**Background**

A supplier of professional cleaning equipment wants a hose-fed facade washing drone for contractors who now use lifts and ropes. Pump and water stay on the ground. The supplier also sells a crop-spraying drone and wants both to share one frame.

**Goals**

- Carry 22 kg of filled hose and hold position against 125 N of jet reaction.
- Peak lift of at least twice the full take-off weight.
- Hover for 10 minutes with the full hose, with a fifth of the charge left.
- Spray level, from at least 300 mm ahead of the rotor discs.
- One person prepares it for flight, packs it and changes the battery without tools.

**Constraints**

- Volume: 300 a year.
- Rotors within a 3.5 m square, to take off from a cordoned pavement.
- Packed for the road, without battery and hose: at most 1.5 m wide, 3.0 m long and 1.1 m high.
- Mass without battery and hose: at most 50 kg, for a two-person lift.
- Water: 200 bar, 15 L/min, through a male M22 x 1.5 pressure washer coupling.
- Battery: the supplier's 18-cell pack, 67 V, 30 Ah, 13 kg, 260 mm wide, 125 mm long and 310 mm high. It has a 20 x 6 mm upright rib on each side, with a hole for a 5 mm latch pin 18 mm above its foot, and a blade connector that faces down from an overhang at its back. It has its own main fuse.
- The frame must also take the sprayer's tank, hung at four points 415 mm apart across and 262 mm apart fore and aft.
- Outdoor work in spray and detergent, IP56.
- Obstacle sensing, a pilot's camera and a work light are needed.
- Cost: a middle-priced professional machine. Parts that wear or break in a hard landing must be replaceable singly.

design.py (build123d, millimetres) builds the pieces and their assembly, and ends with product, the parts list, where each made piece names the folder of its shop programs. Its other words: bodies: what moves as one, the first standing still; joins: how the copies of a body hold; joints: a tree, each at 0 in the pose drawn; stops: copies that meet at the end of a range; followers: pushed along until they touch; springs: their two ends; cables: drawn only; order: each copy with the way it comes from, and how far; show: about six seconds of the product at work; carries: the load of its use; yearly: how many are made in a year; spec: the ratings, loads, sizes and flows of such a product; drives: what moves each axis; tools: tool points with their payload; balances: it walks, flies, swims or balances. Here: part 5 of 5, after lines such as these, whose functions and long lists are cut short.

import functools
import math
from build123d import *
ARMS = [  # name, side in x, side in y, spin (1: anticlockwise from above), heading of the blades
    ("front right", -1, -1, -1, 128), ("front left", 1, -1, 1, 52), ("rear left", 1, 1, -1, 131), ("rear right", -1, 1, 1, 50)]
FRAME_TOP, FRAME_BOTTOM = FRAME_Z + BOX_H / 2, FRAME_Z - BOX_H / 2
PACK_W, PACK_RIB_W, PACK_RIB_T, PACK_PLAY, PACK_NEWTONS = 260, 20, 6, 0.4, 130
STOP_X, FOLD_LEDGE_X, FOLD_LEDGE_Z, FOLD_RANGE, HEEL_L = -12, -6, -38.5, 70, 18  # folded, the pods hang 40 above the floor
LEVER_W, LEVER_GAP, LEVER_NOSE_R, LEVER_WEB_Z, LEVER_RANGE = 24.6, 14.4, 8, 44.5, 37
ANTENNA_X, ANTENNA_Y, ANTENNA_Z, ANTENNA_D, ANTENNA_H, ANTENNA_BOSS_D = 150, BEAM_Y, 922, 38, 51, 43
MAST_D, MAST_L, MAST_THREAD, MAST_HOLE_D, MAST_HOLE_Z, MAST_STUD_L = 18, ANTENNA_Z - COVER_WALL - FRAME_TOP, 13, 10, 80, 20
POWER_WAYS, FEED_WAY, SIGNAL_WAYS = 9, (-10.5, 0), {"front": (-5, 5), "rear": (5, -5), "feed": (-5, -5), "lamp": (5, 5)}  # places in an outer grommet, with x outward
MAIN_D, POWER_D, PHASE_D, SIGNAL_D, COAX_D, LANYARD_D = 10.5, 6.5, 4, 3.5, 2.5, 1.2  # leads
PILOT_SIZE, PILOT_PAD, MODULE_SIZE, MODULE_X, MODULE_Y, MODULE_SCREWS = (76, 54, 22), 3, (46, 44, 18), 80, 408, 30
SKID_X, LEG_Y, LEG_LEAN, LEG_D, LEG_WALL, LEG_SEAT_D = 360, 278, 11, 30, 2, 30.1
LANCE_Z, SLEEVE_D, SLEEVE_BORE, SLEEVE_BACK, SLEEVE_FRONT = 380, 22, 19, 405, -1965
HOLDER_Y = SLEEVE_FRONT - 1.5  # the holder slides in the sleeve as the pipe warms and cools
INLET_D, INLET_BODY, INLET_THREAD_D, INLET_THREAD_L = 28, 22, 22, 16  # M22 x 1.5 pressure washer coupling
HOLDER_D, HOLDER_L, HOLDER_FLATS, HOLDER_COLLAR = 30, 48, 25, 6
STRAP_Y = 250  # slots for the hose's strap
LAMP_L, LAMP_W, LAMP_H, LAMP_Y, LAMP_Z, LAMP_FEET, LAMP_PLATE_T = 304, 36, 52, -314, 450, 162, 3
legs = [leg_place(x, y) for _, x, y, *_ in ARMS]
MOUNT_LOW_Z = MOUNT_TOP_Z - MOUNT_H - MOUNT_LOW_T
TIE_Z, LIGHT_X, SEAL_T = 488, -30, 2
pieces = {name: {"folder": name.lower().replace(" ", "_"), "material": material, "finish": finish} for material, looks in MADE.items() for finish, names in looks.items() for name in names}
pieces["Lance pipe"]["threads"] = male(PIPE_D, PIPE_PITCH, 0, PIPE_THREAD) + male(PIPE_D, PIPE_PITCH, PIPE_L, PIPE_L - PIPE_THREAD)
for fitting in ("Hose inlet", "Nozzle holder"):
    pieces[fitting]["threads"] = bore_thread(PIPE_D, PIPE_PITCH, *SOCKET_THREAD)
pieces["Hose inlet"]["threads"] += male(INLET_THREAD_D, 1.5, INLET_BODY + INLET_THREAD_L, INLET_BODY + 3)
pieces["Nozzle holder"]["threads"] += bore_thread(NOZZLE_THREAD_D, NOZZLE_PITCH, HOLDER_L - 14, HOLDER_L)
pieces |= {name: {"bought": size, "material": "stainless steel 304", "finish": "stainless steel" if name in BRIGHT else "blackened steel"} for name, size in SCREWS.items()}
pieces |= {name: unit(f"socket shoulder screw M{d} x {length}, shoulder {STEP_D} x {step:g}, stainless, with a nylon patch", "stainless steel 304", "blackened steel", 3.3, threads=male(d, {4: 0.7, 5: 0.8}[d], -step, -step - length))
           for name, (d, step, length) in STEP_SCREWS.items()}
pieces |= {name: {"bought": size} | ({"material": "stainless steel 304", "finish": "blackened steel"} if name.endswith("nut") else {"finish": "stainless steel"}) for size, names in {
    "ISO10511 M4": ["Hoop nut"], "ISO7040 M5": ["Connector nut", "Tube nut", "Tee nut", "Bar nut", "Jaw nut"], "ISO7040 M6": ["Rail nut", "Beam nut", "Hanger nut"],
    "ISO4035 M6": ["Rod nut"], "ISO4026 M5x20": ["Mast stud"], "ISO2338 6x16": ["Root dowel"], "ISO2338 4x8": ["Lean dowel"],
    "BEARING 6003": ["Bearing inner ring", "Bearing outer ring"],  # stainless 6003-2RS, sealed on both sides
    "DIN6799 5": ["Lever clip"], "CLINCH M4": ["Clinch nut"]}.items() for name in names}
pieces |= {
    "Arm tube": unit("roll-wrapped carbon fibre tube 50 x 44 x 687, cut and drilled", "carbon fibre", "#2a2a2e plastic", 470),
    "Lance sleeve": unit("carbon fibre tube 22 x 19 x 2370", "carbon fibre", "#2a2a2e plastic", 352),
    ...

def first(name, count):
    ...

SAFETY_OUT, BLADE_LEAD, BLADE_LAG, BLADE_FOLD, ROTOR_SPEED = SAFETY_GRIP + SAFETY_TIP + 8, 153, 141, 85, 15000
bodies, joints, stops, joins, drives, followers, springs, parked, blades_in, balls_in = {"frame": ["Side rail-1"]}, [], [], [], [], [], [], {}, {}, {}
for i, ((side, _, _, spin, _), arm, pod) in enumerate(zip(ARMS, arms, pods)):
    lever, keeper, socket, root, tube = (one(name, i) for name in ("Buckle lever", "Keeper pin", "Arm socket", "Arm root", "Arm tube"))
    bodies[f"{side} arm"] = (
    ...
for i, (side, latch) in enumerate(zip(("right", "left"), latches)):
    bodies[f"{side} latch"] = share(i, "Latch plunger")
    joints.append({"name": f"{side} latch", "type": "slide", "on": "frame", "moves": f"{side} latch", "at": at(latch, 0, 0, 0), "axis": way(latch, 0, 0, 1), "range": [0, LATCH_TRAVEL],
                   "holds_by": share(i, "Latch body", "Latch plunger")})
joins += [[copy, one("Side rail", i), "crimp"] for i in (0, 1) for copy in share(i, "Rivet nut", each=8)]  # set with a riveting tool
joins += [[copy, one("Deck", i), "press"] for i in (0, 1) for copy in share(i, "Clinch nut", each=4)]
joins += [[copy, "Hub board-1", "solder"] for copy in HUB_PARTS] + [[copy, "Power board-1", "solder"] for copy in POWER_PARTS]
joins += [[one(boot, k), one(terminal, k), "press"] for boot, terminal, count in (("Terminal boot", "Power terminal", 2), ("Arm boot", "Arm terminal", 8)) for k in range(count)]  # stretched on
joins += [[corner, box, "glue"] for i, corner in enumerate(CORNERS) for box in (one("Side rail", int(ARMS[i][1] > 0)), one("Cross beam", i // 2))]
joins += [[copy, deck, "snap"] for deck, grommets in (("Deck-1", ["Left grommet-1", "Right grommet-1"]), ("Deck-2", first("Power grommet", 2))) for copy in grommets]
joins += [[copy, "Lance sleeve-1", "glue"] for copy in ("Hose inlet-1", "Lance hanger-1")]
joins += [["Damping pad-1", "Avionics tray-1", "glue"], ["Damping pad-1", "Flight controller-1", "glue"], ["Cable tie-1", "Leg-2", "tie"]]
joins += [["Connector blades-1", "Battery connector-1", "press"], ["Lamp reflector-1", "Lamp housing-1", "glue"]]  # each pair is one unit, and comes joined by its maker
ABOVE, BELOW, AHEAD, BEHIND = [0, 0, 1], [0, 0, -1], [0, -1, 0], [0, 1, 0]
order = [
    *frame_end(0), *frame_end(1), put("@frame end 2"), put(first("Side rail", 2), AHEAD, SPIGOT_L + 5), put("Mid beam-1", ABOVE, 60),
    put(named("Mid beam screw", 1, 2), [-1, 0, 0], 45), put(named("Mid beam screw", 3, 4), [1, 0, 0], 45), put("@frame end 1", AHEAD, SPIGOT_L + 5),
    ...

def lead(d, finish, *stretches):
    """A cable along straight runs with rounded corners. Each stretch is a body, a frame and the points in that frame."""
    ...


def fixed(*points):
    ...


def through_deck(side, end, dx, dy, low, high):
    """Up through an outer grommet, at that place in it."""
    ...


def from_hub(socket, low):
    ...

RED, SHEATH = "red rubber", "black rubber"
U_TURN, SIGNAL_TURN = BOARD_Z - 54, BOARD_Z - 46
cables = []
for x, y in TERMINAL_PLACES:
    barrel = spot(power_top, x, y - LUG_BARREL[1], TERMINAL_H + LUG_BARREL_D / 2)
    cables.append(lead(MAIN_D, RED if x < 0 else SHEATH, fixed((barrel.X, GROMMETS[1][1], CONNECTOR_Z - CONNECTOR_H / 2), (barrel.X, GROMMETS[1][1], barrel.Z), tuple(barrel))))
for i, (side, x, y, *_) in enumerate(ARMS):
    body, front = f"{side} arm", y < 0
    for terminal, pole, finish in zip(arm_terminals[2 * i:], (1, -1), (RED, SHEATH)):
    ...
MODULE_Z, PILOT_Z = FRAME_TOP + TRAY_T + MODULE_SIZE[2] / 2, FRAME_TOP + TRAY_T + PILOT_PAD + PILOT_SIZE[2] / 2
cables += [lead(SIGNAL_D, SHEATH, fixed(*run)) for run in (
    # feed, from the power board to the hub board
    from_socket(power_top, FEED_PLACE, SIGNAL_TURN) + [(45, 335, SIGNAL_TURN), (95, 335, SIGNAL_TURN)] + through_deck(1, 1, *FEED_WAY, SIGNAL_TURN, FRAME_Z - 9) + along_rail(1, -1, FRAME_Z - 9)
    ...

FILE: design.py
cables += [lead(COAX_D, SHEATH, fixed((MODULE_X + side * 8, -MODULE_Y, MODULE_Z + MODULE_SIZE[2] / 2), (MODULE_X + side * 8, -MODULE_Y, 855), (side * (ANTENNA_X - 45), -ANTENNA_Y, FRAME_TOP + MAST_HOLE_Z),
                                      (side * ANTENNA_X, -ANTENNA_Y, FRAME_TOP + MAST_HOLE_Z), (side * ANTENNA_X, -ANTENNA_Y, ANTENNA_Z - 12))) for side in (-1, 1)]
BESIDE_LEG = -LEG_D / 2 - SIGNAL_D / 2 - 0.3
cables.append(lead(SIGNAL_D, SHEATH, fixed(*from_hub("lamp", SIGNAL_TURN), *through_deck(1, -1, *SIGNAL_WAYS["lamp"], SIGNAL_TURN, FRAME_BOTTOM + 16), (170, -LEG_Y, FRAME_BOTTOM + 16), (170, -LEG_Y, FRAME_BOTTOM - 20)),
                   ("frame", legs[1], (BESIDE_LEG, 0, 680), (BESIDE_LEG, 0, TIE_Z - 55)), fixed((200, LAMP_Y, LAMP_Z), (LAMP_L / 2, LAMP_Y, LAMP_Z))))

NOZZLE_TIP = HOLDER_Y - HOLDER_L - SEAL_T - 10
spins = {f"{side} rotor": spin for side, _, _, spin, _ in ARMS}
product = {
    "name": "Facade washing drone", "yearly": 300, "pieces": pieces, "bodies": bodies, "joints": joints, "stops": stops, "joins": joins, "followers": followers, "springs": springs,
    "drives": drives, "balances": True,
    "tools": [{"on": "Mount low plate-1", "at": [0, STRAP_Y, MOUNT_LOW_Z], "payload_kg": 22}],  # 100 m of filled hose, on its strap
    "carries": [{"on": ["Mount low plate-1"], "newtons": 220}, {"on": first("Battery guide", 2), "newtons": PACK_NEWTONS}],
    "order": order, "cables": cables,
    "show": [{"light": True, "seconds": 0.3},
             {"move": {name: parked[name] + spin * 1440 for name, spin in spins.items()}, "seconds": 3, "steady": True},
             {"move": blades_in | balls_in, "seconds": 0.7},
             {"move": {f"{side} pin": SAFETY_OUT for side, *_ in ARMS}, "seconds": 0.3},
             {"move": {f"{side} lever": LEVER_RANGE for side, *_ in ARMS}, "seconds": 0.3},
             {"move": {f"{side} fold": FOLD_RANGE for side, *_ in ARMS}, "seconds": 1.4}],
    "spec": {"grams": 39400,
             "ip": 56,  # met by potted or IP67 units, sealed plugs, and coated boards with booted terminals, under decks that are sealed round each lead and in tubs that drain
             "volts": 67, "mates": [["Hose inlet-1", "M22x1.5"]],
             "flows": [{"of": "water", "bar": 200, "in": [0, SLEEVE_BACK + INLET_BODY + INLET_THREAD_L - 2, LANCE_Z], "out": [0, NOZZLE_TIP + 2, LANCE_Z], "bore": 1.2}],
             "loads": [{"on": "Nozzle holder-1", "newtons": 125, "way": BEHIND}, {"on": "Blade hub-1", "newtons": 550, "way": ABOVE}, {"in": "Lance pipe-1", "bar": 200}]}}
